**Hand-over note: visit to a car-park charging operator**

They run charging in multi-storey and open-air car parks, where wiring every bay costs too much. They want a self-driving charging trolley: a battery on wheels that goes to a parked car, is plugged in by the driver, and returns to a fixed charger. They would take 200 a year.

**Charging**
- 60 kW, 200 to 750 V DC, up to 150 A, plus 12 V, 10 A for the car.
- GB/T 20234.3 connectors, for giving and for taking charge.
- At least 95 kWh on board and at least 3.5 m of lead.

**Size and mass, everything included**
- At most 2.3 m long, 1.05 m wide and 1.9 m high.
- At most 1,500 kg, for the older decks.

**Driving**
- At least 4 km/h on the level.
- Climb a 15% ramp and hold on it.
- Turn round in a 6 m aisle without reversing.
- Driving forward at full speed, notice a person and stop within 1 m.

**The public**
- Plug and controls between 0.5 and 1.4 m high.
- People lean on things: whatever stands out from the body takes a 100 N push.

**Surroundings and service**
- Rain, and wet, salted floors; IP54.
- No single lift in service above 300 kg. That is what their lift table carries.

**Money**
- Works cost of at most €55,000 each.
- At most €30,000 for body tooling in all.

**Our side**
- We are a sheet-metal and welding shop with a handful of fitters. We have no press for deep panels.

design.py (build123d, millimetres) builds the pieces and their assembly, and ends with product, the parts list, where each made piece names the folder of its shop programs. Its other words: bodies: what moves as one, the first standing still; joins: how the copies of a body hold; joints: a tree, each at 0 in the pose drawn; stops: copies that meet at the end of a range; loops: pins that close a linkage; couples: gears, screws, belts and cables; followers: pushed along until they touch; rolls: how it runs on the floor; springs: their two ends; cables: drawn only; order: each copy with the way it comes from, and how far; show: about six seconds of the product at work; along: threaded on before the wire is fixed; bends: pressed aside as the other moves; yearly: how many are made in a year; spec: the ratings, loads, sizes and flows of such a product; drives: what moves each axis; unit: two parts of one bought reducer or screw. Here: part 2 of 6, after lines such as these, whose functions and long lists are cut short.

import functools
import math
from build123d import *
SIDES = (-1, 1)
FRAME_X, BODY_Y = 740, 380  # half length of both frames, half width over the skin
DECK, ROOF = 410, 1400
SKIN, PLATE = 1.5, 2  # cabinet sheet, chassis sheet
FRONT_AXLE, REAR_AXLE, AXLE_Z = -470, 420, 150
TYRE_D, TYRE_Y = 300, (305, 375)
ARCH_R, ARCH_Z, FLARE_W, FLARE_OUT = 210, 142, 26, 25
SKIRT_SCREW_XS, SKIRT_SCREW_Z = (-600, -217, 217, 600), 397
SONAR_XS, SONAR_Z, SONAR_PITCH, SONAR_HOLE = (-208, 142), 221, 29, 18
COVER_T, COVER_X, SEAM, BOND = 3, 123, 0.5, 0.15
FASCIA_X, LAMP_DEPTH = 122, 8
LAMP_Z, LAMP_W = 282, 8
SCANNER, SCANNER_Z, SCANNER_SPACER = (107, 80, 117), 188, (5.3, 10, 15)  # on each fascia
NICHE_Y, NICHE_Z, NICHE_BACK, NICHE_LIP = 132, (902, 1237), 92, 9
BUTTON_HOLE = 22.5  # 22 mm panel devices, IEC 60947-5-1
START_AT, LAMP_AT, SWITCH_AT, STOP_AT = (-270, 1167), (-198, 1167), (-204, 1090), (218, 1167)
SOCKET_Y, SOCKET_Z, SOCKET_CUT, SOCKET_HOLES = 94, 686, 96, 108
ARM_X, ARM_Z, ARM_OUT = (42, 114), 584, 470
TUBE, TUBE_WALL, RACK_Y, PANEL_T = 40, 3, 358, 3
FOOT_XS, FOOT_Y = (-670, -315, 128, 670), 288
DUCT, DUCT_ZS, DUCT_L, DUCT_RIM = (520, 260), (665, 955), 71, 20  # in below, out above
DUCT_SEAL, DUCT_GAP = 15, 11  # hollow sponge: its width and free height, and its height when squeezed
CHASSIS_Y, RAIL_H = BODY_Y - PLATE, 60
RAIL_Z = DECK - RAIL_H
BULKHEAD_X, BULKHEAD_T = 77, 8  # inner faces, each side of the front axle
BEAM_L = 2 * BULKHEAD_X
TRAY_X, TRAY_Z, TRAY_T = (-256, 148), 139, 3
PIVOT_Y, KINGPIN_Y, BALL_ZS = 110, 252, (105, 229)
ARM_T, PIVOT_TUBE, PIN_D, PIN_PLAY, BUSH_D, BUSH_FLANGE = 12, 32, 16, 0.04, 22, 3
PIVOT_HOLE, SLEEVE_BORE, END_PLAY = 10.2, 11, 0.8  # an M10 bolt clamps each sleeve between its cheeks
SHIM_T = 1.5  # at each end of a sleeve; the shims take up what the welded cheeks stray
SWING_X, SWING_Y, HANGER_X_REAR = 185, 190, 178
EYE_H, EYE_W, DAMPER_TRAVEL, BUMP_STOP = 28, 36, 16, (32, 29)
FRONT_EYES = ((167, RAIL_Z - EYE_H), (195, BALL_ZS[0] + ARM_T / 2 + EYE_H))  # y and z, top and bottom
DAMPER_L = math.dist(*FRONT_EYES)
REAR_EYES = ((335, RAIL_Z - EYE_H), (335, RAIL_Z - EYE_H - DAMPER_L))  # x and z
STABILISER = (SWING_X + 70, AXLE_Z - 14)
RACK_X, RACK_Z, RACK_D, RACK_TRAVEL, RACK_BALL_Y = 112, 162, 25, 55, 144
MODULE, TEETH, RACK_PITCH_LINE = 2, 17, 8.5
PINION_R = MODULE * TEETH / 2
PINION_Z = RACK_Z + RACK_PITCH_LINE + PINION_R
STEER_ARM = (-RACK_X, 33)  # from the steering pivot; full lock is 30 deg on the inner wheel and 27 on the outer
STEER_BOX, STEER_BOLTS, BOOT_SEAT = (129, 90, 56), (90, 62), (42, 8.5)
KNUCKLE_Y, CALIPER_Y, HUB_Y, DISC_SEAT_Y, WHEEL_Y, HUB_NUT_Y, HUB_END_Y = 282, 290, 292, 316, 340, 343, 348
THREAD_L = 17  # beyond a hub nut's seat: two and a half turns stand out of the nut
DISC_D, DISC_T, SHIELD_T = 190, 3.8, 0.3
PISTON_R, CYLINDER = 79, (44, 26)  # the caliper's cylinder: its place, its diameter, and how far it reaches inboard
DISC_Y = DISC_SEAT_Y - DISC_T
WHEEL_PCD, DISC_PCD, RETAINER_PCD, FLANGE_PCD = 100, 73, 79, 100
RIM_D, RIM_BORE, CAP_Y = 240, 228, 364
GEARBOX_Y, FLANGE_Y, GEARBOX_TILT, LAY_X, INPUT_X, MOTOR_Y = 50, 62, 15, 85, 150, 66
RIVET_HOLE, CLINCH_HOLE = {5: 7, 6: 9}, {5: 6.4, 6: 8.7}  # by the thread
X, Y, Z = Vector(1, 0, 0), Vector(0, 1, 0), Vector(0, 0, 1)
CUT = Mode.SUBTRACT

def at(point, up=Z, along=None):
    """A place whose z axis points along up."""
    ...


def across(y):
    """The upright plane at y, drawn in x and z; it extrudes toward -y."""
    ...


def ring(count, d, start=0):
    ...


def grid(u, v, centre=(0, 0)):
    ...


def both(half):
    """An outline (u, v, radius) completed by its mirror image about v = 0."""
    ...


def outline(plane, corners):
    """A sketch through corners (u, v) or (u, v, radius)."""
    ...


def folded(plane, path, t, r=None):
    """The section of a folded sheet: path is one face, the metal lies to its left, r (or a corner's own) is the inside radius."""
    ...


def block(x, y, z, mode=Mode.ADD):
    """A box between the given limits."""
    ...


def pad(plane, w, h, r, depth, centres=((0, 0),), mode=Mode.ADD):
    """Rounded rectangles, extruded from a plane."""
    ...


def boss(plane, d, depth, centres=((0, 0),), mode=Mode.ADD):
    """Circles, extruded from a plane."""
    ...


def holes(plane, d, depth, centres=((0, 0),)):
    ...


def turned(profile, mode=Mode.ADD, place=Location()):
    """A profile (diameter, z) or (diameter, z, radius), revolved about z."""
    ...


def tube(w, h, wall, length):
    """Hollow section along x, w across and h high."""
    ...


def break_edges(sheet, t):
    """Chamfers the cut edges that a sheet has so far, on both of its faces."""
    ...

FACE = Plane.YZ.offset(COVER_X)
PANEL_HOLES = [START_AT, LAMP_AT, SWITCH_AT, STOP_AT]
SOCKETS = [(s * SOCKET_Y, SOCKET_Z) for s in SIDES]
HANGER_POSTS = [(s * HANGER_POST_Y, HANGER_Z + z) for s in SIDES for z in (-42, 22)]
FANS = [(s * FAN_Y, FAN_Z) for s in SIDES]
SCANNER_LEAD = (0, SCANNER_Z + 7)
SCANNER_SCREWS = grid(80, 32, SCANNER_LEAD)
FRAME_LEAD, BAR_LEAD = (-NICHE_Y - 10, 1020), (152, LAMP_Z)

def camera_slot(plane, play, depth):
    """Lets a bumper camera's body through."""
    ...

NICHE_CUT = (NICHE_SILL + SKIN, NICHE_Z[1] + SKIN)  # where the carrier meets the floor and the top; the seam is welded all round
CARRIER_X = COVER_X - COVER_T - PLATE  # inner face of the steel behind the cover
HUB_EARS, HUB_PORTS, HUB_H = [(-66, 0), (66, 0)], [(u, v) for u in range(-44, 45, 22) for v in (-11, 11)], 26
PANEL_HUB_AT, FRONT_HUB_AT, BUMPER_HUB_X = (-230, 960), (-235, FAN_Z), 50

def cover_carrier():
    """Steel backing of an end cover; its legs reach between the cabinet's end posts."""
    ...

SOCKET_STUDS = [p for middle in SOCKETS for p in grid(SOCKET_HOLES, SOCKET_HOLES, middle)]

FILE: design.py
def make_rear_carrier():
    with BuildPart() as carrier:
        add(cover_carrier())
        pad(FACE, 2 * (NICHE_Y + SKIN), NICHE_CUT[1] - NICHE_CUT[0], 0, -10, [(0, sum(NICHE_CUT) / 2)], CUT)
        pad(FACE, SOCKET_CUT, SOCKET_CUT, 18, -10, SOCKETS, CUT)
        holes(FACE, 5, -10, SOCKET_STUDS)
        holes(FACE, BUTTON_HOLE, -10, PANEL_HOLES)
        holes(FACE, 9, -10, HANGER_POSTS)
        holes(FACE, 5, -10, [(PANEL_HUB_AT[0] + u, PANEL_HUB_AT[1]) for u, _ in HUB_EARS])
        pad(FACE, 30, 24, 6, -10, [FRAME_LEAD], CUT)
    return carrier.part


FAN_HOLES, FAN_H = 124.5, 25  # 140 mm fans
DUCT_MID, DUCT_END = sum(DUCT_ZS) / 2, CARRIER_X - DUCT_L - PLATE
AIR_FACE = (DUCT[0] + 2 * DUCT_RIM, DUCT_ZS[1] - DUCT_ZS[0] + DUCT[1] + 2 * DUCT_RIM)
DUCT_WAYS = [(0, z - DUCT_MID) for z in DUCT_ZS]
FAN_STUDS = [p for middle in FANS for p in grid(FAN_HOLES, FAN_HOLES, middle)]


def make_front_carrier():
    w = RACK_Y - TUBE
    with BuildPart() as carrier:
        add(cover_carrier())
        pad(FACE, *DUCT, 10, -10, [(0, z) for z in DUCT_ZS], CUT)
        holes(FACE, BUTTON_HOLE, -10, [STOP_AT])
        holes(FACE, 134, -10, FANS)
        holes(FACE, 5, -10, FAN_STUDS)
        holes(FACE, 5, -10, [(FRONT_HUB_AT[0] + u, FRONT_HUB_AT[1]) for u, _ in HUB_EARS])
        holes(across(w), 50, 2 * w, [(60, ARM_Z)])
    return carrier.part


def make_duct_half():
    """Two of them make a duct; it is welded tight to the carrier and to the flange."""
    w, h = DUCT[0] / 2, DUCT[1] / 2
    with BuildPart() as duct:
        extrude(folded(Plane.YZ, [(-w, 0), (-w, h), (w, h), (w, 0)], SKIN), DUCT_L, dir=-X)
    return duct.part


def make_duct_flange():
    with BuildPart() as flange:
        pad(Plane.XY, *AIR_FACE, 6, PLATE)
        pad(Plane.XY, *DUCT, 10, PLATE, DUCT_WAYS, CUT)
    return flange.part


def make_duct_gasket():
    """Pressed onto the chiller's face, it parts the warm air from the fresh, and both from the cabinet."""
    w, h = (size - 4 for size in AIR_FACE)
    way = (h - 3 * DUCT_SEAL) / 2
    with BuildPart() as gasket:
        pad(Plane.XY, w, h, DUCT_SEAL + 4, DUCT_SEAL)
        pad(Plane.XY, w - 2 * DUCT_SEAL, way, 4, DUCT_SEAL, [(0, s * (way + DUCT_SEAL) / 2) for s in SIDES], CUT)
    return gasket.part


def make_fan_hood():
    """Keeps rain off a fan's slots; it is open below only."""
    with BuildPart() as hood:
        pad(Plane.XY, 166, 166, 4, 2)
        pad(Plane.XY, 146, 156, 2, 40, [(0, -5)])
        pad(Plane.XY, 142, 144, 0, 2, [(0, -1)], CUT)
        pad(Plane.XY.offset(2), 142, 160, 0, 36, [(0, -9)], CUT)
    return hood.part


def make_vent_mat():
    with BuildPart() as mat:
        pad(Plane.XY, DUCT[0] - 1, DUCT[1] - 1, 10, 3)
    return mat.part


# ---------------------------------------------------------------- Chassis frame

CROSS_L = 2 * (CHASSIS_Y - TUBE)
CROSS_XS = (20 - FRAME_X, FRONT_AXLE - BULKHEAD_X - BULKHEAD_T - 20, FRONT_AXLE + BULKHEAD_X + BULKHEAD_T + 20, HANGER_X_REAR, HANGER_X_REAR + TUBE + BEAM_L, FRAME_X - 20)
LINER_SCREW_XS = [x + s * 45 for x in (FRONT_AXLE, REAR_AXLE) for s in SIDES]
TRAY_SCREW_XS = (-215, -30, 165)
BUMPER_SCREW_YS = (-110, 0, 110)
HOLDER_YS, HOLDER_DROP = (*BUMPER_SCREW_YS[::2], -264, 264), 22  # where the cables pass under the swing axle's cross member


def make_side_rail():
    """Drilled through both walls, so that one piece serves both sides."""
    with BuildPart() as rail:
        tube(TUBE, RAIL_H, TUBE_WALL, 2 * FRAME_X)
        holes(across(TUBE / 2), RIVET_HOLE[6], TUBE, [(x, SKIRT_SCREW_Z - DECK + RAIL_H / 2) for x in SKIRT_SCREW_XS])
        holes(Plane.XY.offset(-RAIL_H / 2), RIVET_HOLE[6], TUBE_WALL, [(x, 0) for x in (*LINER_SCREW_XS, *TRAY_SCREW_XS)])
    return rail.part


def make_cross_member():
    with BuildPart() as member:
        tube(TUBE, RAIL_H, TUBE_WALL, CROSS_L)
        holes(Plane.XY.offset(-RAIL_H / 2), RIVET_HOLE[6], TUBE_WALL, [(y, 0) for y in (*BUMPER_SCREW_YS, *HOLDER_YS[2:])])
    return member.part


def make_spring_beam():
    with BuildPart() as beam:
        tube(TUBE, RAIL_H, TUBE_WALL, BEAM_L)
        holes(Plane.XY.offset(RAIL_H / 2), 6, -TUBE_WALL)  # vent
    return beam.part


STEER_HOLES = grid(*STEER_BOLTS, (0, RACK_Z + 7))


def make_bulkhead(brushed=True):
    with BuildPart() as plate:
        half = [(PIVOT_Y + 22, BALL_ZS[0] - 21, 18), (PIVOT_Y + 22, 256, 30), (210, 296, 20), (210, DECK - 8)]
        extrude(outline(Plane.XY, half + [(-p[0], *p[1:]) for p in reversed(half)]), BULKHEAD_T)
        pad(Plane.XY, 160, 76, 24, BULKHEAD_T, [(0, 292)], CUT)
        if brushed:
            break_edges(plate, BULKHEAD_T)
        holes(Plane.XY, PIVOT_HOLE, BULKHEAD_T, [(s * PIVOT_Y, z) for s in SIDES for z in BALL_ZS])
        holes(Plane.XY, 9, BULKHEAD_T, STEER_HOLES)
        holes(Plane.XY, 30, BULKHEAD_T, [(s * FRONT_EYES[0][0], FRONT_EYES[0][1]) for s in SIDES])  # the damper's bolt passes
    return plate.part


WEB_Y, WEB_T, WEB_Z = 85, 6, (BALL_ZS[0] - 15, RAIL_Z)


def make_bulkhead_web():
    """Two of them close the bulkheads to a box, against braking and kerbs."""
    with BuildPart() as web:
        pad(Plane.XY.offset(-WEB_T / 2), BEAM_L, WEB_Z[1] - WEB_Z[0], 0, WEB_T, [(0, sum(WEB_Z) / 2)])
        holes(Plane.XY.offset(-WEB_T / 2), 70, WEB_T, [(0, sum(WEB_Z) / 2 + s * 58) for s in SIDES])
    return web.part


LUG_T = 12


def make_deck_lug():
    with BuildPart() as lug:
        block((-30, 30), (-30, CHASSIS_Y - TUBE - FOOT_Y), (-LUG_T, 0))
        holes(Plane.XY, 12, -LUG_T)
    return lug.part


def make_damper_bracket():
    w = EYE_W / 2 + 4
    with BuildPart() as bracket:
        extrude(folded(Plane.YZ, [(-w, EYE_H + 16), (-w, 0), (w, 0), (w, EYE_H + 16)], 4), 17, both=True)
        chamfer(bracket.edges().filter_by(Axis.Y).group_by(Axis.Z)[-1], 8)
        holes(across(w), 12.2, 2 * w, [(0, EYE_H)])
    return bracket.part


SWING_HANGER, HANGER_FOOT = (80, 50, 5), 26
SWING_HANGER_H = RAIL_Z - AXLE_Z + HANGER_FOOT


def make_swing_hanger():
    """Channel, open toward +y; the origin is the middle of its back, at the pivot's height."""
    w, h, wall = SWING_HANGER
    with BuildPart() as hanger:
        block((-w / 2, w / 2), (0, h), (-HANGER_FOOT, RAIL_Z - AXLE_Z))
        block((wall - w / 2, w / 2 - wall), (wall, h), (-HANGER_FOOT, RAIL_Z - AXLE_Z), CUT)
        holes(Plane.YZ.offset(-w / 2), PIVOT_HOLE, w, [(SWING_X - HANGER_X_REAR + 24, 0)])
    return hanger.part


GUSSET_T = 5


def make_swing_gusset():
    """Stays a swing hanger to the side of its spring beam."""
    back, beam = HANGER_X_REAR - 24 + SWING_HANGER[2], HANGER_X_REAR + TUBE / 2
    with BuildPart() as gusset:
        corners = [(back, 220), (back, RAIL_Z), (beam, RAIL_Z), (beam, RAIL_Z + 40), (280, RAIL_Z + 40), (280, RAIL_Z), (back + 14, 220)]
        extrude(outline(Plane.XY, corners), GUSSET_T / 2, both=True)
    return gusset.part


def make_cable_holder():
    """Hangs from z = 0 on a barbed peg; the cables run along x."""
    d = RIVET_HOLE[6] - 0.2
    with BuildPart() as holder:
        pad(Plane.YZ.offset(-8), 60, HOLDER_DROP + 12, 4, 16, [(0, -HOLDER_DROP / 2 - 6)])
        pad(Plane.YZ.offset(-8), 48, 11, 5, 16, [(0, -HOLDER_DROP)], CUT)
        turned([(5, 0), (d, 0), (d, TUBE_WALL + 0.2), (d + 1, TUBE_WALL + 0.2), (d + 1, TUBE_WALL + 0.6), (d - 1, 9), (5, 9)])
    return holder.part


LINER_Y = (HUB_Y, CHASSIS_Y - 1)


def make_wheel_liner(brushed=True):
    """The origin is the middle of its top, on the rail's middle line."""
    r, flat, h = ARCH_R + 3.5, 96, RAIL_Z - 142
    with BuildPart() as liner:
        half = [(r, -h), (r, flat - r, 60), (flat, 0, 60)]
        extrude(folded(across(LINER_Y[1] - CHASSIS_Y + TUBE / 2), half + [(-p[0], *p[1:]) for p in reversed(half)], SKIN), LINER_Y[1] - LINER_Y[0])
        if brushed:
            break_edges(liner, SKIN)
        holes(Plane.XY, 6.6, -SKIN, [(-45, 0), (45, 0)])
    return liner.part


BUMPER_X, BUMPER_T = FASCIA_X - LAMP_DEPTH - COVER_T, 3
SCANNER_SEAT, SCANNER_HOLE = BUMPER_X - BUMPER_T, 20


def make_bumper_carrier():
    """Bonded behind the lamp field of a fascia, screwed under the end cross member."""
    with BuildPart() as carrier:
        extrude(folded(Plane.XZ, [(BUMPER_X, LAMP_Z - 16), (BUMPER_X, RAIL_Z), (-36, RAIL_Z)], BUMPER_T), 140, both=True)
        holes(Plane.XY.offset(RAIL_Z), 6.6, -3, [(-20, y) for y in BUMPER_SCREW_YS])
        holes(Plane.XY.offset(RAIL_Z), CLINCH_HOLE[5], -3, [(BUMPER_HUB_X, u) for u, _ in HUB_EARS])
    return carrier.part


def make_scanner_plate():
    """Laps the back of a bumper carrier; the scanner stands on it by four spacers that pass through the fascia."""
    low, high = SCANNER_Z - 20, LAMP_Z + 30
    with BuildPart() as plate:
        pad(Plane.XY, 110, high - low, 6, -BUMPER_T, [(0, (low + high) / 2)])
        holes(Plane.XY, 5.5, -BUMPER_T, SCANNER_SCREWS)
        holes(Plane.XY, SCANNER_HOLE, -BUMPER_T, [SCANNER_LEAD])
        camera_slot(Plane.XY, 5, -BUMPER_T)
    return plate.part


def make_scanner_grommet():
    d, lip = SCANNER_HOLE, -BUMPER_T - 2
    with BuildPart() as grommet:
        turned([(6, lip), (d + 1.2, lip), (d + 1.2, -BUMPER_T), (d, -BUMPER_T), (d, 0), (d + 6, 0), (d + 4, 2), (6, 2)])
    return grommet.part


# ---------------------------------------------------------------- Suspension

WISHBONE_L = KINGPIN_Y - PIVOT_Y
FRONT_SLEEVE_L, REAR_SLEEVE_L = (gap - 2 * SHIM_T for gap in (2 * BULKHEAD_X, SWING_HANGER[0] - 2 * SWING_HANGER[2]))
FRONT_TUBE_L, REAR_TUBE_L = (length - 2 * BUSH_FLANGE - END_PLAY for length in (FRONT_SLEEVE_L, REAR_SLEEVE_L))
BALL_SEAT, PRESS = 38, 0.05


def wishbone(waist):
    """y runs from the pivot to the ball."""
    half = [(68, PIVOT_TUBE / 2), waist, (22, WISHBONE_L + 29, 22)]
    extrude(outline(Plane.XY.offset(-ARM_T / 2), half + [(-p[0], *p[1:]) for p in reversed(half)]), ARM_T)
    holes(Plane.XY.offset(-ARM_T / 2), BALL_SEAT, ARM_T, [(0, WISHBONE_L)])


def make_lower_wishbone():
    with BuildPart() as arm:
        wishbone((46, 90, 60))
        pad(Plane.XY.offset(-ARM_T / 2), 56, 26, 12, ARM_T, [(0, 45)], CUT)
    return arm.part


def make_upper_wishbone():
    with BuildPart() as arm:
        wishbone((56, 104, 40))
        pad(Plane.XY.offset(-ARM_T / 2), 74, 80, 34, ARM_T, [(0, 73)], CUT)  # the spring passes
    return arm.part


def sleeve(outer, bore, length):
    with BuildPart() as part:
        turned([(bore, -length / 2), (outer, -length / 2), (outer, length / 2), (bore, length / 2)])
    return part.part


def make_wishbone_tube():
    return sleeve(PIVOT_TUBE, BUSH_D, FRONT_TUBE_L)


def make_swing_tube():
    return sleeve(PIVOT_TUBE, BUSH_D, REAR_TUBE_L)


def make_pivot_bush():
    with BuildPart() as bush:
        turned([(PIN_D + 0.02, -17), (BUSH_D - 1, -17), (BUSH_D + PRESS, -16), (BUSH_D + PRESS, 0), (28, 0), (28, BUSH_FLANGE), (PIN_D + 0.02, BUSH_FLANGE)])
    return bush.part


FRONT_GRIP, REAR_GRIP = 2 * (BULKHEAD_X + BULKHEAD_T), SWING_HANGER[0]


def sleeve_profile(length, d=PIN_D - PIN_PLAY):
    end = length / 2
    return [(SLEEVE_BORE, -end), (d - 1, -end), (d, 0.5 - end), (d, end - 0.5), (d - 1, end), (SLEEVE_BORE, end)]


def make_wishbone_sleeve():
    with BuildPart() as part:
        turned(sleeve_profile(FRONT_SLEEVE_L))
    return part.part


def make_swing_sleeve():
    with BuildPart() as part:
        turned(sleeve_profile(REAR_SLEEVE_L))
    return part.part


def make_pivot_shim():
    """It stands 2 beyond the pivot tube all round, and is held by that rim until the bolt is through."""
    return annulus(10.5, PIVOT_TUBE + 4, SHIM_T)


STUD_SEAT = 22  # from the middle of a ball to its stud's collar


def make_ball_socket():
    with BuildPart() as socket:
        turned([(0, -16), (30, -16), (46, -10), (46, -ARM_T / 2), (BALL_SEAT + 0.08, -ARM_T / 2), (BALL_SEAT + 0.08, 7), (BALL_SEAT - 2, 8), (0, 8)])
        Sphere(13.05, mode=CUT)
    return socket.part


def make_ball_stud():
    with BuildPart() as stud:
        turned([(0, 0), (13, 0), (13, 18), (22, 19), (22, STUD_SEAT), (12, STUD_SEAT), (12, 50), (10, 51), (0, 51)])
        Sphere(13)
    return stud.part


def eye(z):
    boss(across(EYE_W / 2 - 0.2), 27, EYE_W - 0.4, [(0, z)])


def make_damper_body():
    """Hangs from its eye at the origin."""
    with BuildPart() as body:
        turned([(0, -10), (24, -10), (24, -26), (62, -26), (62, -30), (34, -30), (34, -120), (14.1, -120), (14.1, -94 - DAMPER_TRAVEL), (26.1, -94 - DAMPER_TRAVEL), (26.1, DAMPER_TRAVEL - 82), (0, DAMPER_TRAVEL - 82)])
        eye(0)
        holes(across(EYE_W / 2), 12.1, EYE_W)
    return body.part


def make_damper_rod():
    with BuildPart() as rod:
        turned([(0, -82), (26, -82), (26, -94), (14, -94), (14, 30 - DAMPER_L), (62, 30 - DAMPER_L), (62, 26 - DAMPER_L), (24, 26 - DAMPER_L), (24, 10 - DAMPER_L), (0, 10 - DAMPER_L)])
        eye(-DAMPER_L)
        holes(across(EYE_W / 2), 12.1, EYE_W, [(0, -DAMPER_L)])
    return rod.part


def make_bump_stop():
    """Stands on the spring's lower seat, and meets the damper's body after 6 mm of the stroke."""
    d, h = BUMP_STOP
    with BuildPart() as stop:
        turned([(14, 0), (d, 0), (d, h, 3), (14, h)])
    return stop.part


SPRING_L = DAMPER_L - 60


def make_coil_spring():
    with BuildPart() as spring:
        with BuildLine() as coil:
            Helix(SPRING_L / 7, SPRING_L, 24.5)
        with BuildSketch(Plane(coil.line @ 0, z_dir=coil.line % 0)):
            Circle(5.5)
        sweep(is_frenet=True)
        block((-40, 40), (-40, 40), (0, SPRING_L), Mode.INTERSECT)
    return spring.part


# ---------------------------------------------------------------- Front knuckle and steering

KNUCKLE_MID = sum(BALL_ZS) / 2
KNUCKLE_H, KNUCKLE_W, KNUCKLE_LUG, KNUCKLE_WEB = BALL_ZS[1] - BALL_ZS[0] - 2 * STUD_SEAT, 56, 14, 13
KNUCKLE_OUT, KNUCKLE_R, STUB_D = KNUCKLE_Y - KINGPIN_Y, 6.5, 40
KNUCKLE_PLAN = [(KNUCKLE_W / 2, KNUCKLE_OUT), (-KNUCKLE_W / 2, KNUCKLE_OUT), (-KNUCKLE_W / 2, 4), (-12, -16, 12), (12, -16, 12), (KNUCKLE_W / 2, 4)]


def nut_end(z, d):
    """A shaft's end from its hub seat of diameter d: relief, M20 x 1.5 thread and chamfer."""
    return [(d, z - 2), (d - 1.6, z - 1), (17.6, z - 1), (17.6, z + 2.15), (20, z + 2.15), (20, z + THREAD_L), (18, z + THREAD_L + 1), (0, z + THREAD_L + 1)]


STUB_ROOT, STUB_SHOULDER = (0, KNUCKLE_OUT, AXLE_Z - KNUCKLE_MID), HUB_Y + 7 - KNUCKLE_Y
STUB_PROFILE = [(0, 0), (STUB_D, 0), (STUB_D, STUB_SHOULDER - 1), (STUB_D - 2, STUB_SHOULDER), (24.99, STUB_SHOULDER), *nut_end(HUB_NUT_Y - KNUCKLE_Y, 24.99)]


def make_knuckle():
    """In one piece with its stub axle, so that no weld carries the wheel. The steering pivot is its z axis."""
    with BuildPart() as knuckle:
        extrude(outline(Plane.XY, KNUCKLE_PLAN), KNUCKLE_H / 2, both=True)
        pad(Plane.YZ.offset(-KNUCKLE_W / 2), 60, KNUCKLE_H - 2 * KNUCKLE_LUG, KNUCKLE_R, KNUCKLE_W, [(KNUCKLE_OUT - KNUCKLE_WEB - 30, 0)], CUT)
        holes(Plane.XY.offset(KNUCKLE_H / 2), 12.1, -KNUCKLE_H)
        turned(STUB_PROFILE, place=at(STUB_ROOT, Y))
    return knuckle.part


def make_steering_arm():
    """Drawn about the steering pivot; it lies against the knuckle's lower lug."""
    x, y = STEER_ARM
    with BuildPart() as arm:
        extrude(outline(Plane.XY, [(-18, -8.5), (-KNUCKLE_W / 2, 4), (-KNUCKLE_W / 2, KNUCKLE_OUT), (x + 20, y + 16, 30), (x - 16, y + 16, 15), (x - 16, y - 16, 15), (-50, -8.5, 40)]), ARM_T)
        holes(Plane.XY, 12.1, ARM_T, [STEER_ARM])
    return arm.part


CALIPER_BOLTS, CALIPER_W = [(80, -36), (80, 36)], 96


def caliper_fork():
    """Opens a plate for the caliper's cylinder and its two screws."""
    pad(Plane.XY, 2 * CYLINDER[0], CYLINDER[0] + 2, CYLINDER[0] / 2, 8, [(PISTON_R + CYLINDER[0] / 2 - 1, 0)], CUT)
    holes(Plane.XY, 9, 8, CALIPER_BOLTS)


def make_front_caliper_plate():
    with BuildPart() as plate:
        extrude(outline(Plane.XY, both([(94, 50, 12), (56, 50, 12), (24, 29, 20), (-KNUCKLE_W / 2, 29, 26)])), CALIPER_Y - KNUCKLE_Y)
        holes(Plane.XY, STUB_D + 0.4, 8)
        caliper_fork()
    return plate.part


RACK_END = RACK_BALL_Y - 21
RACK_GAPS, RACK_FLAT_L = 21, 2 * (RACK_TRAVEL + 19)
RACK_TAP, BACKLASH = 24, 0.15


def rack_profile(stock=0):
    d = RACK_D - PIN_PLAY + stock
    return [(0, -RACK_END), (d - 2, -RACK_END), (d, 1 - RACK_END), (d, RACK_END - 1), (d - 2, RACK_END), (0, RACK_END)]


def make_steering_rack():
    """Lies along z with its teeth toward +x."""
    half, lean = math.pi * MODULE / 4, math.tan(math.radians(20))
    root, tip = RACK_PITCH_LINE - 1.25 * MODULE, RACK_PITCH_LINE + MODULE
    with BuildPart() as rack:
        turned(rack_profile())
        block((tip, RACK_D), (-RACK_D, RACK_D), (-RACK_FLAT_L / 2, RACK_FLAT_L / 2), CUT)
        with BuildSketch(Plane.XZ):
            with GridLocations(0, math.pi * MODULE, 1, RACK_GAPS):
                Polygon((root, 1.25 * MODULE * lean - half), (tip, -half - MODULE * lean), (tip, half + MODULE * lean), (root, half - 1.25 * MODULE * lean), align=None)
        extrude(amount=RACK_D, both=True, mode=CUT)
        for s in SIDES:
            holes(Plane.XY.offset(s * RACK_END), 12, -s * RACK_TAP)
    return rack.part


PINION_SEATS = ((12.01, 3, 11), (20.01, 44, 56))  # k5 for a 6001 and a 6004
PINION_FACE, PINION_KEY = (13, 41), (84, 32)  # teeth from and to; the key's middle and length


def pinion_profile(stock=0):
    tip = MODULE * (TEETH + 2)
    (tail, z0, z1), (main, z2, z3) = PINION_SEATS
    return [(0, z0), (11, z0), (tail + stock, z0 + 0.5), (tail + stock, z1), (16, z1), (16, PINION_FACE[0]), (tip, PINION_FACE[0]), (tip, PINION_FACE[1]), (26, PINION_FACE[1]), (26, z2), (main + stock, z2), (main + stock, z3 - 0.5), (19, z3), (17.98, z3), (17.98, 109), (16, 110), (0, 110)]


def keyway(d, width, depth, middle, length):
    """DIN 6885 A seat on the +x side of a shaft along z."""
    with BuildSketch(Plane.YZ.offset(d / 2 - depth)) as seat:
        with Locations((0, middle)):
            SlotOverall(length, width, rotation=90)
    extrude(seat.sketch, depth + 1, mode=CUT)


def make_steering_pinion():
    base = PINION_R * math.cos(math.radians(20))
    involute = lambda r: math.sqrt(max(r * r / base**2 - 1, 0)) - math.acos(min(base / r, 1))
    half_gap = lambda r: (math.pi * MODULE / 2 + BACKLASH) / (2 * PINION_R) + involute(r) - involute(PINION_R)
    radii = [base + (PINION_R + MODULE + 0.1 - base) * k / 4 for k in range(5)]
    flank = [(r * math.cos(half_gap(r)), r * math.sin(half_gap(r))) for r in radii]
    foot = (PINION_R - 1.25 * MODULE, flank[0][1] * (PINION_R - 1.25 * MODULE) / base)
    with BuildSketch() as gap:
        with BuildLine():
            Spline(*flank)
            Polyline(flank[0], foot, (foot[0], 0))
            Polyline(flank[-1], (flank[-1][0] + 1, flank[-1][1]), (flank[-1][0] + 1, 0))
            mirror(about=Plane.XZ)
        make_face()
    with BuildPart() as pinion:
        turned(pinion_profile())
        with BuildSketch(Plane.XY.offset(PINION_FACE[0])):
            with PolarLocations(0, TEETH, 180 / TEETH):
                add(gap.sketch)
        extrude(amount=PINION_FACE[1] - PINION_FACE[0], mode=CUT)
        keyway(18, 6, 3.5, *PINION_KEY)
    return pinion.part


def key(width, height, length):
    """Lies along z; its underside is x = 0."""
    with BuildPart() as part:
        with BuildSketch(Plane.YZ):
            SlotOverall(length, width, rotation=90)
        extrude(amount=height)
    return part.part


def make_pinion_key():
    return key(6, 6, PINION_KEY[1])


BOX_MID, BOX_RACK = RACK_Z + 10 - PINION_Z, (RACK_Z - PINION_Z, RACK_X - BULKHEAD_X - BULKHEAD_T)
BOX_BOLTS = [(y, z - PINION_Z) for y, z in STEER_HOLES]
BOX_BORES = ((22, 0), (27.98, PINION_SEATS[0][1]), (40, PINION_SEATS[0][2]), (41.98, PINION_SEATS[1][1]))  # diameter and floor
RACK_BUSH = (32, 28.5, 3.5)  # seat, its length, the flange


def make_steering_housing():
    """The pinion is its z axis; z = 0 lies on the bulkhead and the rack runs along x."""
    w, h, deep = STEER_BOX
    with BuildPart() as housing:
        pad(Plane.XY, w - 2 * BOOT_SEAT[1], h, 0, deep, [(0, BOX_MID)])
        boss(Plane.YZ.offset(-w / 2), BOOT_SEAT[0], w, [BOX_RACK])
        for d, floor in BOX_BORES:
            holes(Plane.XY.offset(floor), d, deep)
        chamfer(housing.faces().sort_by(Axis.Z)[-1].inner_wires()[0].edges(), 0.5)
        holes(Plane.YZ.offset(-w / 2), RACK_BUSH[0], w, [BOX_RACK])
        holes(Plane.XY, 9, deep, BOX_BOLTS)
    return housing.part


def make_rack_bush():
    d, length, flange = RACK_BUSH
    with BuildPart() as bush:
        turned([(RACK_D + 0.02, -length), (d - 1, -length), (d + PRESS, 1 - length), (d + PRESS, 0), (39, 0), (39, flange), (RACK_D + 0.02, flange)])
    return bush.part


def make_rack_bellows():
    """From its seat on the housing to the inner joint's case."""
    folds, seat = [(35 if k % 2 else 48, 12 + 4 * k) for k in range(17)], BOOT_SEAT[0] - 0.5
    with BuildPart() as bellows:
        turned([(45, 0), (45, 9), *[(d + 3, z) for d, z in folds], (35, 81), (35, 89), (31.6, 89), (31.6, 80), *reversed(folds), (seat, 9), (seat, 0)])
    return bellows.part


def make_bellows_clamp():
    with BuildPart() as clamp:
        turned([(44.6, 0), (46, 0), (46, 7), (44.6, 7)])
        block((-28, -22.6), (-4, 4), (0, 7))  # its ear
    return clamp.part


TIE_ROD_L = math.hypot(RACK_X + STEER_ARM[0], KINGPIN_Y + STEER_ARM[1] - RACK_BALL_Y)


def make_inner_joint():
    with BuildPart() as joint:
        turned([(0, -35), (10, -35), (12, -34), (12, RACK_END - RACK_BALL_Y), (32, RACK_END - RACK_BALL_Y), (32, 2), (28, 5), (0, 5)])
        Sphere(11.05, mode=CUT)
    return joint.part


def make_tie_rod():
    with BuildPart() as rod:
        turned([(0, 0), (12, 0), (12, TIE_ROD_L - 27), (10, TIE_ROD_L - 26), (0, TIE_ROD_L - 26)])
        Sphere(11)
    return rod.part


def make_tie_rod_end():
    """Its stud stands along +z and the tie rod comes from +x."""
    with BuildPart() as end:
        turned([(0, -16), (26, -16), (34, -10), (34, 6), (30, 8), (0, 8)])
        boss(Plane.YZ.offset(12), 19, 34, [(0, 0)])
        holes(Plane.YZ.offset(46), 12, -26)
        Sphere(13.05, mode=CUT)
    return end.part


def make_steering_gearmotor():
    """Worm gearbox with its motor; z = 0 lies on the steering housing."""
    with BuildPart() as case:
        pad(Plane.XY, 112, 140, 14, 74, [(0, 8)])
        turned([(0, 0), (35.1, 0), (35.1, 24), (72, 24), (72, 50), (35.1, 50), (35.1, 74), (0, 74)], CUT)
        boss(Plane.YZ.offset(56), 86, 130, [(44, 44)])
        boss(Plane.YZ.offset(186), 70, 18, [(44, 44)])
        holes(Plane.XY, 8, 16, BOX_BOLTS)
    return case.part


def make_worm_wheel():
    with BuildPart() as wheel:
        turned([(18, 0.05), (26, 0.05), (26, 2), (35, 2), (35, 24.2), (70, 24.2), (70, 49.8), (35, 49.8), (35, 73), (18, 73)])
        block((0, 11.8), (-3, 3), (0, 73), CUT)
    return wheel.part


def make_steering_encoder():
    with BuildPart() as encoder:
        turned([(0, 0), (58, 0), (58, 22, 3), (0, 22)])
    return encoder.part


# ---------------------------------------------------------------- Hubs, brakes and wheels

def hub_outside(start):
    """From the disc's pilot over the wheel's to the nut's recess, for a hub that begins at start."""
    z = lambda y: y - start
    return [(60, z(HUB_Y)), (62, z(HUB_Y + 1)), (62, z(DISC_SEAT_Y)), (86, z(DISC_SEAT_Y)), (86, z(WHEEL_Y - 12)), (123, z(WHEEL_Y - 12)), (124, z(WHEEL_Y - 11.5)), (124, z(WHEEL_Y - 0.5)), (123, z(WHEEL_Y)), (60, z(WHEEL_Y)), (60, z(HUB_END_Y - 1)), (58, z(HUB_END_Y)), (50, z(HUB_END_Y)), (50, z(HUB_NUT_Y))]


def hub_holes(start):
    holes(Plane.XY.offset(WHEEL_Y - start), 12, -12, ring(4, WHEEL_PCD, 45))
    holes(Plane.XY.offset(DISC_SEAT_Y - start), 6, 15, ring(4, DISC_PCD))


HUB_L, TAPER = HUB_NUT_Y - HUB_Y, (25, 47, 15)  # 32005
CUP_SEAT, CONE_SPACER = TAPER[1] - PRESS, (TAPER[0] + 0.1, 32, HUB_L - 7 - 2 * TAPER[2])
FRONT_HUB_PROFILE = [(53, 0), *hub_outside(HUB_Y), (48, HUB_L), (CUP_SEAT, HUB_L - 0.5), (CUP_SEAT, HUB_L - 15), (42, HUB_L - 15), (42, 22), (CUP_SEAT, 22), (CUP_SEAT, 7.5), (48, 7), (52, 7), (52, 0.5)]

REAR_HUB_L, HUB_KEYWAY = HUB_NUT_Y - KNUCKLE_Y, 18.3
REAR_HUB_PROFILE = [(31, 0), (39, 0), (40, 0.5), (40, HUB_Y - KNUCKLE_Y), *hub_outside(KNUCKLE_Y), (31, REAR_HUB_L), (30, REAR_HUB_L - 0.5), (30, 0.5)]


def make_front_hub():
    with BuildPart() as hub:
        turned(FRONT_HUB_PROFILE)
        hub_holes(HUB_Y)
    return hub.part


def make_rear_hub():
    with BuildPart() as hub:
        turned(REAR_HUB_PROFILE)
        hub_holes(KNUCKLE_Y)
        block((0, HUB_KEYWAY), (-4, 4), (0, REAR_HUB_L), CUT)
    return hub.part


def annulus(bore, outer, width):
    with BuildPart() as part:
        turned([(bore, 0), (outer, 0), (outer, width), (bore, width)])
    return part.part


def make_taper_cone():
    """Its large end is z = 0."""
    with BuildPart() as cone:
        turned([(TAPER[0], 0), (37, 0), (37, 1), (42.9, 2), (38.9, TAPER[2] - 1), (32, TAPER[2]), (TAPER[0], TAPER[2])])
    return cone.part


def make_taper_cup():
    with BuildPart() as cup:
        turned([(43, 2), (TAPER[1], 2), (TAPER[1], TAPER[2]), (39, TAPER[2]), (39, TAPER[2] - 1)])
    return cup.part


def make_cone_spacer():
    """Ground to give the pair of bearings 0.05 of end play, so that the nut is drawn up tight and the cones can't creep."""
    return annulus(*CONE_SPACER)


def make_hub_shield():
    """Clamped on the outer cone; its lip runs on the cup and keeps the grease in."""
    with BuildPart() as shield:
        turned([(TAPER[0], 0), (45.4, 0), (45.4, -1.95), (46, -1.95), (46, SHIELD_T), (TAPER[0], SHIELD_T)])
    return shield.part


def make_brake_disc():
    with BuildPart() as disc:
        boss(Plane.XY, DISC_D, DISC_T)
        holes(Plane.XY, 62.3, DISC_T)
        holes(Plane.XY, 6.4, DISC_T, ring(4, DISC_PCD))
        holes(Plane.XY, 7, DISC_T, ring(12, 2 * PISTON_R, 15))
    return disc.part


def make_brake_caliper():
    """Floating, and drawn about the wheel's axis; z = 0 lies on its plate. Pad, piston and cylinder have 48 inboard of the disc, pad and claw 19 outboard."""
    disc, deep = DISC_Y - CALIPER_Y, WHEEL_Y - 5 - CALIPER_Y
    with BuildPart() as caliper:
        pad(Plane.XY, 60, CALIPER_W, 14, deep, [(PISTON_R + 2, 0)])
        boss(Plane.XY, RIM_BORE - 10, deep, mode=Mode.INTERSECT)
        boss(Plane.XY, CYLINDER[0], -CYLINDER[1], [(PISTON_R, 0)])
        holes(Plane.XY.offset(disc - 0.4), DISC_D + 4, DISC_T + 0.8)
        holes(Plane.XY.offset(disc), 130, deep)  # the hub's flange turns inside the claw
        holes(Plane.XY, 8, 15, CALIPER_BOLTS)
    return caliper.part


TYRE_W = TYRE_Y[1] - TYRE_Y[0]
RIM_STEP = WHEEL_Y - TYRE_Y[0]
RIM_PROFILE = [(RIM_BORE - 4, 0), (RIM_D - 2, 0), (RIM_D, 2), (RIM_D, TYRE_W), (RIM_BORE + 1, TYRE_W), (RIM_BORE, TYRE_W - 0.5), (RIM_BORE, RIM_STEP), (RIM_BORE - 4, RIM_STEP)]


def make_tyre():
    with BuildPart() as tyre:
        turned([(RIM_D + 0.1, 0), (TYRE_D, 0, 4), (TYRE_D, TYRE_W, 4), (RIM_D + 0.1, TYRE_W)])
    return tyre.part


def make_rim():
    with BuildPart() as rim:
        turned(RIM_PROFILE)
    return rim.part


def make_wheel_disc():
    with BuildPart() as disc:
        boss(Plane.XY, RIM_BORE - 0.4, 8)
        holes(Plane.XY, 60.3, 8)
        holes(Plane.XY, 13, 8, ring(4, WHEEL_PCD, 45))
    return disc.part


CAP_T, CAP_H, CAP_R = 1, CAP_Y - WHEEL_Y - 9, 2
CAP_D, CAP_MAGNETS, CAP_SLOT = RIM_BORE - 1.2, ring(3, 168, 60), (86, 110)  # the slot's straight edge and its arc


def cap_slot():
    """Fingers go in here to pull the cap off."""
    edge, r = CAP_SLOT
    with BuildSketch() as slot:
        Circle(r)
        split(bisect_by=Plane.YZ.offset(edge))
        fillet(slot.vertices(), 2.5)
    return slot.sketch


def make_wheel_cap():
    """Its face is z = 0; the skirt centres it in the rim."""
    with BuildPart() as cap:
        revolve(folded(Plane.XZ, [(0, 0), (CAP_D / 2, 0, CAP_R), (CAP_D / 2, CAP_H)], CAP_T), Axis.Z)
        extrude(cap_slot(), CAP_T, mode=CUT)
    return cap.part


def make_cap_magnet():
    with BuildPart() as magnet:
        boss(Plane.XY, 8, CAP_Y - CAP_T - WHEEL_Y - 8)
    return magnet.part


# ---------------------------------------------------------------- Rear axle

AXLE_TUBE, AXLE_TUBE_Y, TUBE_SOCKET = (48.3, 5), (FLANGE_Y + 5, 251), 48.7  # drawn tube, within 0.2; the sockets take any of it
AXLE_FLANGE, AXLE_PILOT, MOTOR_PILOT, PILOT_DEPTH = (130, 11), 62, 56, 4
FLANGE_SCREWS, FLANGE_DOWELS, DOWEL_HOLE = ring(6, FLANGE_PCD), ring(2, FLANGE_PCD, 90), 10.02
DOWEL_SLOT, FLANGE_BORE = 11, AXLE_PILOT + 0.5
O_RING, O_GROOVE = (70, 3), (4, 2.3)
HOUSING_Y, AXLE_BEARING = 245, (30, 62, 16)  # 6206
HOUSING_L = KNUCKLE_Y - HOUSING_Y
HOUSING_SEATS = ((AXLE_BEARING[1], AXLE_BEARING[2]), (47, HOUSING_L - 11))  # diameter and depth, for the bearing and the seal
SHAFT_Y, BEARING_Y = 6, KNUCKLE_Y - AXLE_BEARING[2]
SHAFT_KEYS, KEY_L = ((25, 28 - SHAFT_Y), (30, 316 - SHAFT_Y)), 40  # the seat's diameter, the key's middle
SHAFT_SEATS = ((35, 51, BEARING_Y - SHAFT_Y), (30.01, BEARING_Y - SHAFT_Y, KNUCKLE_Y - SHAFT_Y - 0.5))  # ground: the seal's land, and k5 for the bearing


def shaft_profile(stock=0):
    (land, z0, z1), (seat, _, z2) = SHAFT_SEATS
    return [(0, 0), (23, 0), (24.98, 1), (24.98, 48), (33, 48), (land + stock, z0 + 1.5 * stock), (land + stock, z1), (seat + stock, z1), (seat + stock, z2 - 1), (29.98, z2), *nut_end(HUB_NUT_Y - SHAFT_Y, 29.98)]


def make_axle_tube():
    return annulus(AXLE_TUBE[0] - 2 * AXLE_TUBE[1], AXLE_TUBE[0], AXLE_TUBE_Y[1] - AXLE_TUBE_Y[0])


def dowel_slot():
    """It points at the other dowel."""
    with BuildSketch() as slot:
        with Locations(FLANGE_DOWELS[1]):
            SlotOverall(DOWEL_SLOT, DOWEL_HOLE, rotation=90)
    return slot.sketch


def make_axle_flange():
    """Its face, z = 0, closes the gearbox's O-ring. The pilot leads it on; two dowels, in a hole and a slot, place it and take the axle's twist."""
    d, t = AXLE_FLANGE
    with BuildPart() as flange:
        turned([(FLANGE_BORE + 1, 0), (d, 0), (d, t), (TUBE_SOCKET, t), (TUBE_SOCKET, PILOT_DEPTH), (FLANGE_BORE, PILOT_DEPTH), (FLANGE_BORE, 0.5)])
        holes(Plane.XY, 11, t, FLANGE_SCREWS)
        holes(Plane.XY, DOWEL_HOLE, t, FLANGE_DOWELS[:1])
        extrude(dowel_slot(), t, mode=CUT)
    return flange.part


def make_flange_dowel():
    with BuildPart() as pin:
        turned([(0, 0), (8, 0), (10, 1), (10, 19), (8, 20), (0, 20)])
    return pin.part


def make_flange_seal():
    with BuildPart() as seal:
        Torus(sum(O_RING) / 2, O_RING[1] / 2)
    return seal.part


def housing_profile(stock=0):
    top, ((bearing, shallow), (seal, deep)) = HOUSING_L, HOUSING_SEATS
    seats = [(bearing + 1, top), (bearing - stock, top - 0.5 - stock / 2), (bearing - stock, top - shallow), (55, top - shallow), (55, 19), (seal + 1, 19), (seal - stock, 18.5 - stock / 2), (seal - stock, top - deep), (40, top - deep)]
    return [(TUBE_SOCKET + 1, 0), (62, 0), (62, 12), (94, 12), (96, 13), (96, top - 1), (94, top), *seats, (40, 6), (TUBE_SOCKET, 6), (TUBE_SOCKET, 0.5)]


def make_bearing_housing():
    with BuildPart() as housing:
        turned(housing_profile())
        holes(Plane.XY.offset(HOUSING_L), 8, 12 - HOUSING_L, ring(4, RETAINER_PCD, 45))
    return housing.part


def make_rear_caliper_plate():
    """It also keeps the axle bearing in."""
    with BuildPart() as plate:
        extrude(outline(Plane.XY, both([(94, 50, 12), (-42, 42, 14)])), CALIPER_Y - KNUCKLE_Y)
        holes(Plane.XY, 55, 8)
        holes(Plane.XY, 9, 8, ring(4, RETAINER_PCD, 45))
        caliper_fork()
    return plate.part


def make_trailing_arm():
    """Drawn about the pivot."""
    axle, eye_at = REAR_AXLE - SWING_X, (REAR_EYES[1][0] - SWING_X, REAR_EYES[1][1] - AXLE_Z)
    with BuildPart() as arm:
        extrude(outline(Plane.XY, [(-24, -24, 22), (110, -44, 60), (axle + 38, -44, 36), (axle + 38, 38, 36), (axle - 22, 38, 20), (axle - 46, 4, 12), (112, 4, 30), (20, 24, 30), (-24, 24, 22)]), 6)
        holes(Plane.XY, PIVOT_TUBE + 0.3, 6)
        holes(Plane.XY, TUBE_SOCKET, 6, [(axle, 0)])
        holes(Plane.XY, 12.2, 6, [eye_at, (STABILISER[0] - SWING_X, STABILISER[1] - AXLE_Z)])
    return arm.part


SPACER, STABILISER_D = (20, 13), 30
STABILISER_L = 2 * (SWING_Y - EYE_W / 2 - 6)


def make_arm_spacer():
    return sleeve(*SPACER, EYE_W)


def make_stabiliser_bar():
    with BuildPart() as bar:
        Cylinder(STABILISER_D / 2, STABILISER_L)
        for s in SIDES:
            holes(Plane.XY.offset(s * STABILISER_L / 2), 12, -s * 28)
    return bar.part


def make_inner_ring(bore, outer, w):
    """A ball bearing's inner ring, with its balls drawn as a ridge."""
    shoulder, balls = (2 * bore + outer) / 3, (bore + 2 * outer) / 3
    with BuildPart() as part:
        turned([(bore, 0), (shoulder, 0), (shoulder, w / 4), (balls, w / 4), (balls, 3 * w / 4), (shoulder, 3 * w / 4), (shoulder, w), (bore, w)])
    return part.part


def make_outer_ring(bore, outer, w):
    seal, race, side = (2 * bore + outer) / 3 + 1, (bore + 2 * outer) / 3 + 0.06, w / 4 - 0.03
    with BuildPart() as part:
        turned([(seal, 0), (outer, 0), (outer, w), (seal, w), (seal, w - side), (race, w - side), (race, side), (seal, side)])
    return part.part


def make_half_shaft():
    with BuildPart() as shaft:
        turned(shaft_profile())
        for d, middle in SHAFT_KEYS:
            keyway(d, 8, 4, middle, KEY_L)
    return shaft.part


def make_shaft_key():
    return key(8, 7, KEY_L)


MOTOR_HOLES = grid(102, 102)


def spigot(d, length=PILOT_DEPTH - 0.5):
    """Centres a flange in a pilot bore of diameter d."""
    return [(0, 0), (d - 0.03, 0), (d - 0.03, length - 0.5), (d - 1, length), (0, length)]


def make_gearbox_case():
    """The axle is its z axis; the motor lies on the +z side."""
    with BuildPart() as case:
        for d, x in ((152, 0), (128, LAY_X), (72, INPUT_X)):
            boss(Plane.XY.offset(-GEARBOX_Y), d, 2 * GEARBOX_Y, [(x, 0)])
            boss(Plane.XY.offset(-4), d + 6, 8, [(x, 0)])
        boss(Plane.XY.offset(GEARBOX_Y), 72, 6, [(INPUT_X, 0)])
        pad(Plane.XY.offset(MOTOR_Y), 124, 124, 12, -12, [(INPUT_X, 0)])
        for d, x in ((142, 0), (118, LAY_X), (30, INPUT_X)):
            holes(Plane.XY.offset(-40), d, 80, [(x, 0)])
        for s in SIDES:
            seat = Plane((0, 0, s * FLANGE_Y), x_dir=X, z_dir=s * Z)
            boss(seat, AXLE_FLANGE[0], GEARBOX_Y - FLANGE_Y)
            turned(spigot(AXLE_PILOT), place=seat.location)
            turned([(O_RING[0] + 2 * u, -v) for u, v in ((0, 0), (O_GROOVE[0], 0), O_GROOVE, (0, O_GROOVE[1]))], CUT, seat.location)
            holes(seat, 10, -21, FLANGE_SCREWS)
            holes(seat, 10, -10, FLANGE_DOWELS)
        holes(Plane.XY.offset(-FLANGE_Y - PILOT_DEPTH), 40.1, 2 * (FLANGE_Y + PILOT_DEPTH))
        turned([(0, 0), (MOTOR_PILOT + 1, 0), (MOTOR_PILOT, -0.5), (MOTOR_PILOT, -PILOT_DEPTH), (0, -PILOT_DEPTH)], CUT, Pos(INPUT_X, 0, MOTOR_Y))
        holes(Plane.XY.offset(-47), 20.1, 94, [(LAY_X, 0)])
        holes(Plane.XY.offset(-47), 12.1, 10, [(INPUT_X, 0)])
        holes(Plane.XY.offset(MOTOR_Y), 26.1, -30, [(INPUT_X, 0)])
        holes(Plane.XY.offset(MOTOR_Y), 8, -12, [(INPUT_X + x, y) for x, y in MOTOR_HOLES])
        boss(Plane.XZ.offset(74), 14, 16, [(0, 22)])  # breather
    return case.part


def make_differential():
    with BuildPart() as cage:
        turned([(40.1, -39.9), (50, -39.9), (50, -37), (139, -37), (139, -14), (72, -14), (72, 14), (50, 14), (50, 39.9), (40.1, 39.9), (40.1, 10.2), (56, 10.2), (56, -10.2), (40.1, -10.2)])
    return cage.part


def make_side_gear():
    with BuildPart() as gear:
        turned([(25, 0.5), (44, 0.5), (54, 6), (54, 10), (40, 10), (40, 44), (25, 44)])
        block((0, 15.8), (-4, 4), (0, 44), CUT)
    return gear.part


def make_lay_shaft():
    with BuildPart() as shaft:
        turned([(0, -46.8), (20, -46.8), (20, -37), (30.8, -37), (30.8, -14), (20, -14), (20, 18), (114.8, 18), (114.8, 36), (20, 36), (20, 46.8), (0, 46.8)])
    return shaft.part


def spline_end(plane, depth, across_flats, mode=Mode.ADD):
    with BuildSketch(plane) as end:
        RegularPolygon(across_flats / 2, 6, major_radius=False)
    extrude(end.sketch, depth, mode=mode)


def make_input_shaft():
    with BuildPart() as shaft:
        turned([(0, -46.8), (12, -46.8), (12, 18), (15, 18), (15, 37), (29, 37), (29, 39.8), (26, 39.8), (26, MOTOR_Y - 1), (0, MOTOR_Y - 1)])
        spline_end(Plane.XY.offset(MOTOR_Y), -24, 16.05, CUT)
    return shaft.part


MOTOR_L = 156


def make_traction_stator():
    with BuildPart() as stator:
        pad(Plane.XY, 124, 124, 12, 10)
        boss(Plane.XY, 118, MOTOR_L)
        with BuildSketch(Plane.XY.offset(18)):
            for start in range(-27, 333, 90):
                with PolarLocations(62, 7, start, 63):
                    Rectangle(12, 2.5)
        extrude(amount=MOTOR_L - 30)
        block((-26, 26), (-88, -56), (70, 140))  # terminal box
        turned(spigot(MOTOR_PILOT), place=Rot(180, 0, 0))
        holes(Plane.XY, 30, -PILOT_DEPTH)
        turned([(0, 0), (20.1, 0), (20.1, 16), (71, 16), (71, MOTOR_L - 16), (20.1, MOTOR_L - 16), (20.1, MOTOR_L), (0, MOTOR_L)], CUT)
        holes(Plane.XY, 9, 10, MOTOR_HOLES)
    return stator.part


def make_traction_rotor():
    with BuildPart() as rotor:
        turned([(0, 0), (20, 0), (20, 16.2), (30, 16.2), (30, 26), (70, 26), (70, MOTOR_L - 26), (30, MOTOR_L - 26), (30, MOTOR_L - 16.2), (20, MOTOR_L - 16.2), (20, MOTOR_L + 6), (84, MOTOR_L + 6), (84, MOTOR_L + 12), (12, MOTOR_L + 12), (12, MOTOR_L + 37), (0, MOTOR_L + 37)])
        spline_end(Plane.XY, -22, 16)
    return rotor.part


def make_parking_brake():
    with BuildPart() as brake:
        turned([(22, 0), (112, 0), (112, 38, 3), (14, 38), (14, 12.3), (88, 12.3), (88, 5.7), (22, 5.7)])
        pad(Plane.YZ.offset(54), 8, 14, 3, 70, [(0, 24)])  # hand release, for towing
    return brake.part


def make_motor_encoder():
    with BuildPart() as encoder:
        turned([(0, 0), (58, 0), (58, 20, 3), (0, 20)])
    return encoder.part


# ---------------------------------------------------------------- Standard parts

HEADS = {"ISO4762": {4: (7, 4), 5: (8.5, 5), 6: (10, 6), 8: (13, 8), 10: (16, 10)}, "ISO7380": {3: (5.7, 1.65), 4: (7.6, 2.2), 5: (9.5, 2.75), 6: (10.5, 3.3)}, "ISO4017": {8: (13, 5.3), 10: (16, 6.4), 12: (18, 7.5)}, "TAPPING": {4.2: (8, 3.5)}}
KEYS = {3: 2, 4: 2.5, 4.2: 2.5, 5: 3, 6: 4, 8: 6, 10: 8}


def screw_size(name):
    kind, size = name.split()
    d, length = map(float, size.lstrip("M").split("x"))
    return kind, d, length


@functools.cache
def make_screw(name):
    kind, d, length = screw_size(name)
    head, high = HEADS[kind][d]
    with BuildPart() as screw:
        boss(Plane.XY, d, -length)
        if kind == "ISO4017":
            spline_end(Plane.XY, high, head)
        else:
            turned([(0, 0), (head, 0), (head, high), (0, high)] if kind == "ISO4762" else [(0, 0), (head, 0), (head, 0.3 * high), (0.8 * head, 0.75 * high), (0.5 * head, high), (0, high)])
            spline_end(Plane.XY.offset(high), -0.55 * high, KEYS[d], CUT)
    return screw.part


def make_nut(d, across_flats, high, collar=0):
    with BuildPart() as nut:
        spline_end(Plane.XY, high, across_flats)
        if collar:
            boss(Plane.XY.offset(high), across_flats - 2, collar)
        holes(Plane.XY, d, high + collar)
    return nut.part


RIVET_NUT_L, RIVET_THREAD = 13, 5  # its length, and the depth at which its thread begins


def make_rivet_nut(d, head=0):
    """Flush, or closed and with a head that a sheet can be screwed down on."""
    # It is upset behind the tube's wall; the bulge is drawn as a tight sleeve
    body, end = RIVET_HOLE[d] + 0.04, -RIVET_NUT_L - 2 * head
    with BuildPart() as nut:
        turned([(0, end), (body - 1, end), (body, end + 0.5), (body, 0), *([(10, 0), (10, head)] if head else []), (0, head)])
        holes(Plane.XY.offset(head), d + 0.4, -RIVET_THREAD - head)
        holes(Plane.XY, d, -RIVET_NUT_L - head)
    return nut.part


def make_clinch_nut(d, outer, high):
    with BuildPart() as nut:
        turned([(d, -0.9), (CLINCH_HOLE[d], -0.9), (CLINCH_HOLE[d], 0), (outer, 0), (outer, high), (d, high)])
    return nut.part


def make_earth_stud():
    with BuildPart() as stud:
        turned([(0, 0), (14, 0), (14, 1), (6, 1), (6, 11.4), (4.8, 12), (0, 12)])
    return stud.part


TAB_T, TAB_TIP = 0.8, (34, 0, 4)


def make_earth_tab():
    """Eye with a 6.3 blade, drawn with the lead's push-on sleeve on it."""
    with BuildPart() as tab:
        boss(Plane.XY, 13, TAB_T)
        block((0, 14), (-3.15, 3.15), (0, TAB_T))
        block((12, TAB_TIP[0]), (-4.5, 4.5), (0, 2 * TAB_TIP[2]))
        holes(Plane.XY, 6.4, TAB_T)
    return tab.part


def make_standoff():
    return annulus(3, 4.2, STANDOFF)


# ---------------------------------------------------------------- Electrical tray

TRAY_TOP = TRAY_Z + TRAY_T
TRACTION_AT, STEER_DRIVER_AT, BATTERY_AT, BRAKE_AT = (-60, 265), (-165, 138), (-100, -272), (90, 52)
SAFETY_RELAY_AT, STEER_FUSE_AT = (0, -40), (-206, 262)
CONTROLLER_AT, RELAYS_AT, LID_AT = (-145, -20), (-145, -120), (-145, -64)
CONTROLLER_BOARD, RELAY_BOARD, STANDOFF = (140, 100), (140, 76), 12
BOARD_HOLES = [grid(w - 10, h - 10) for w, h in (CONTROLLER_BOARD, RELAY_BOARD)]
CONTROLLER_PLUGS = [(x, 38) for x in (-55, *(13.5 * k - 40.5 for k in range(8)))]  # relay board, left sonars, front hub, steering, right sonars, traction, computer, rear hub, brake cylinder
RELAY_PLUGS = [(18 * k - 54, -26) for k in range(7)]  # battery, brake cylinder, cabinet, controller, safety relay, key switch, parking brake
BOARD_POSTS = [(c[0] + x, c[1] + y) for c, spots in zip((CONTROLLER_AT, RELAYS_AT), BOARD_HOLES) for x, y in spots]


def make_electrical_tray(brushed=True):
    w, rear = CHASSIS_Y - 2, REAR_AXLE - ARCH_R - 5
    with BuildPart() as tray:
        half = [(w - 34, RAIL_Z), (w, RAIL_Z), (w, TRAY_Z)]
        extrude(folded(Plane.YZ.offset(TRAY_X[0]), [(-y, z) for y, z in half] + half[::-1], TRAY_T), rear - TRAY_X[0])
        block((TRAY_X[1] - 8, rear), (-250, 250), (TRAY_Z, TRAY_TOP), CUT)
        block((TRAY_X[0], TRAY_X[0] + 10), (-330, 330), (TRAY_Z, TRAY_TOP), CUT)
        extrude(folded(across(326), [(TRAY_X[0], TRAY_Z + 30), (TRAY_X[0], TRAY_Z), (TRAY_X[0] + 12, TRAY_Z)], TRAY_T), 652)
        extrude(folded(across(246), [(TRAY_X[1] - 12, TRAY_Z), (TRAY_X[1], TRAY_Z), (TRAY_X[1], TRAY_Z + 30)], TRAY_T), 492)
        pad(across(w), SONAR_XS[1] - SONAR_XS[0] + 60, 160, 16, 2 * w, [(sum(SONAR_XS) / 2, 245)], CUT)  # with a skirt off, all in the tray is reached
        screws = [(x, s * (CHASSIS_Y - TUBE / 2)) for x in TRAY_SCREW_XS for s in SIDES]
        floor = Plane.XY.offset(TRAY_Z)
        holes(floor, 12, TRAY_T, screws)  # the driver passes, and water drains
        if brushed:
            break_edges(tray, TRAY_T)
        holes(Plane.XY.offset(RAIL_Z), 6.6, -TRAY_T, screws)
        holes(floor, CLINCH_HOLE[6], TRAY_T, TRAY_M6)
        holes(floor, CLINCH_HOLE[5], TRAY_T, TRAY_M5)
        holes(floor, 4.2, TRAY_T, BOARD_POSTS)
    return tray.part


CASES = {  # width, depth, height, fins, sockets
    "Steering driver": (130, 84, 42, 9, 4),
    "Steering fuse": (56, 40, 34, 0, 0),
    "Safety relay": (120, 60, 50, 0, 0),
    "Cell monitor": (140, 90, 22, 0, 4),
    "Traction supply": (280, 170, 80, 18, 3),
    "Control supply": (160, 100, 50, 10, 3),
    "Distribution box": (270, 80, 70, 0, 8),
    "Battery master": (140, 100, 36, 0, 4),
    "Charge controller": (140, 90, 36, 0, 4),
    "Precharge unit": (100, 50, 34, 6, 3),
    "Auxiliary fuse": (70, 50, 40, 0, 2),
    "Insulation monitor": (80, 50, 34, 0, 2),
    "Gun supply": (70, 130, 44, 0, 1),
    "Auxiliary relay": (60, 50, 34, 0, 2),
    "Navigation computer": (230, 140, 62, 16, 7),
    "Router": (110, 80, 30, 0, 3),
}
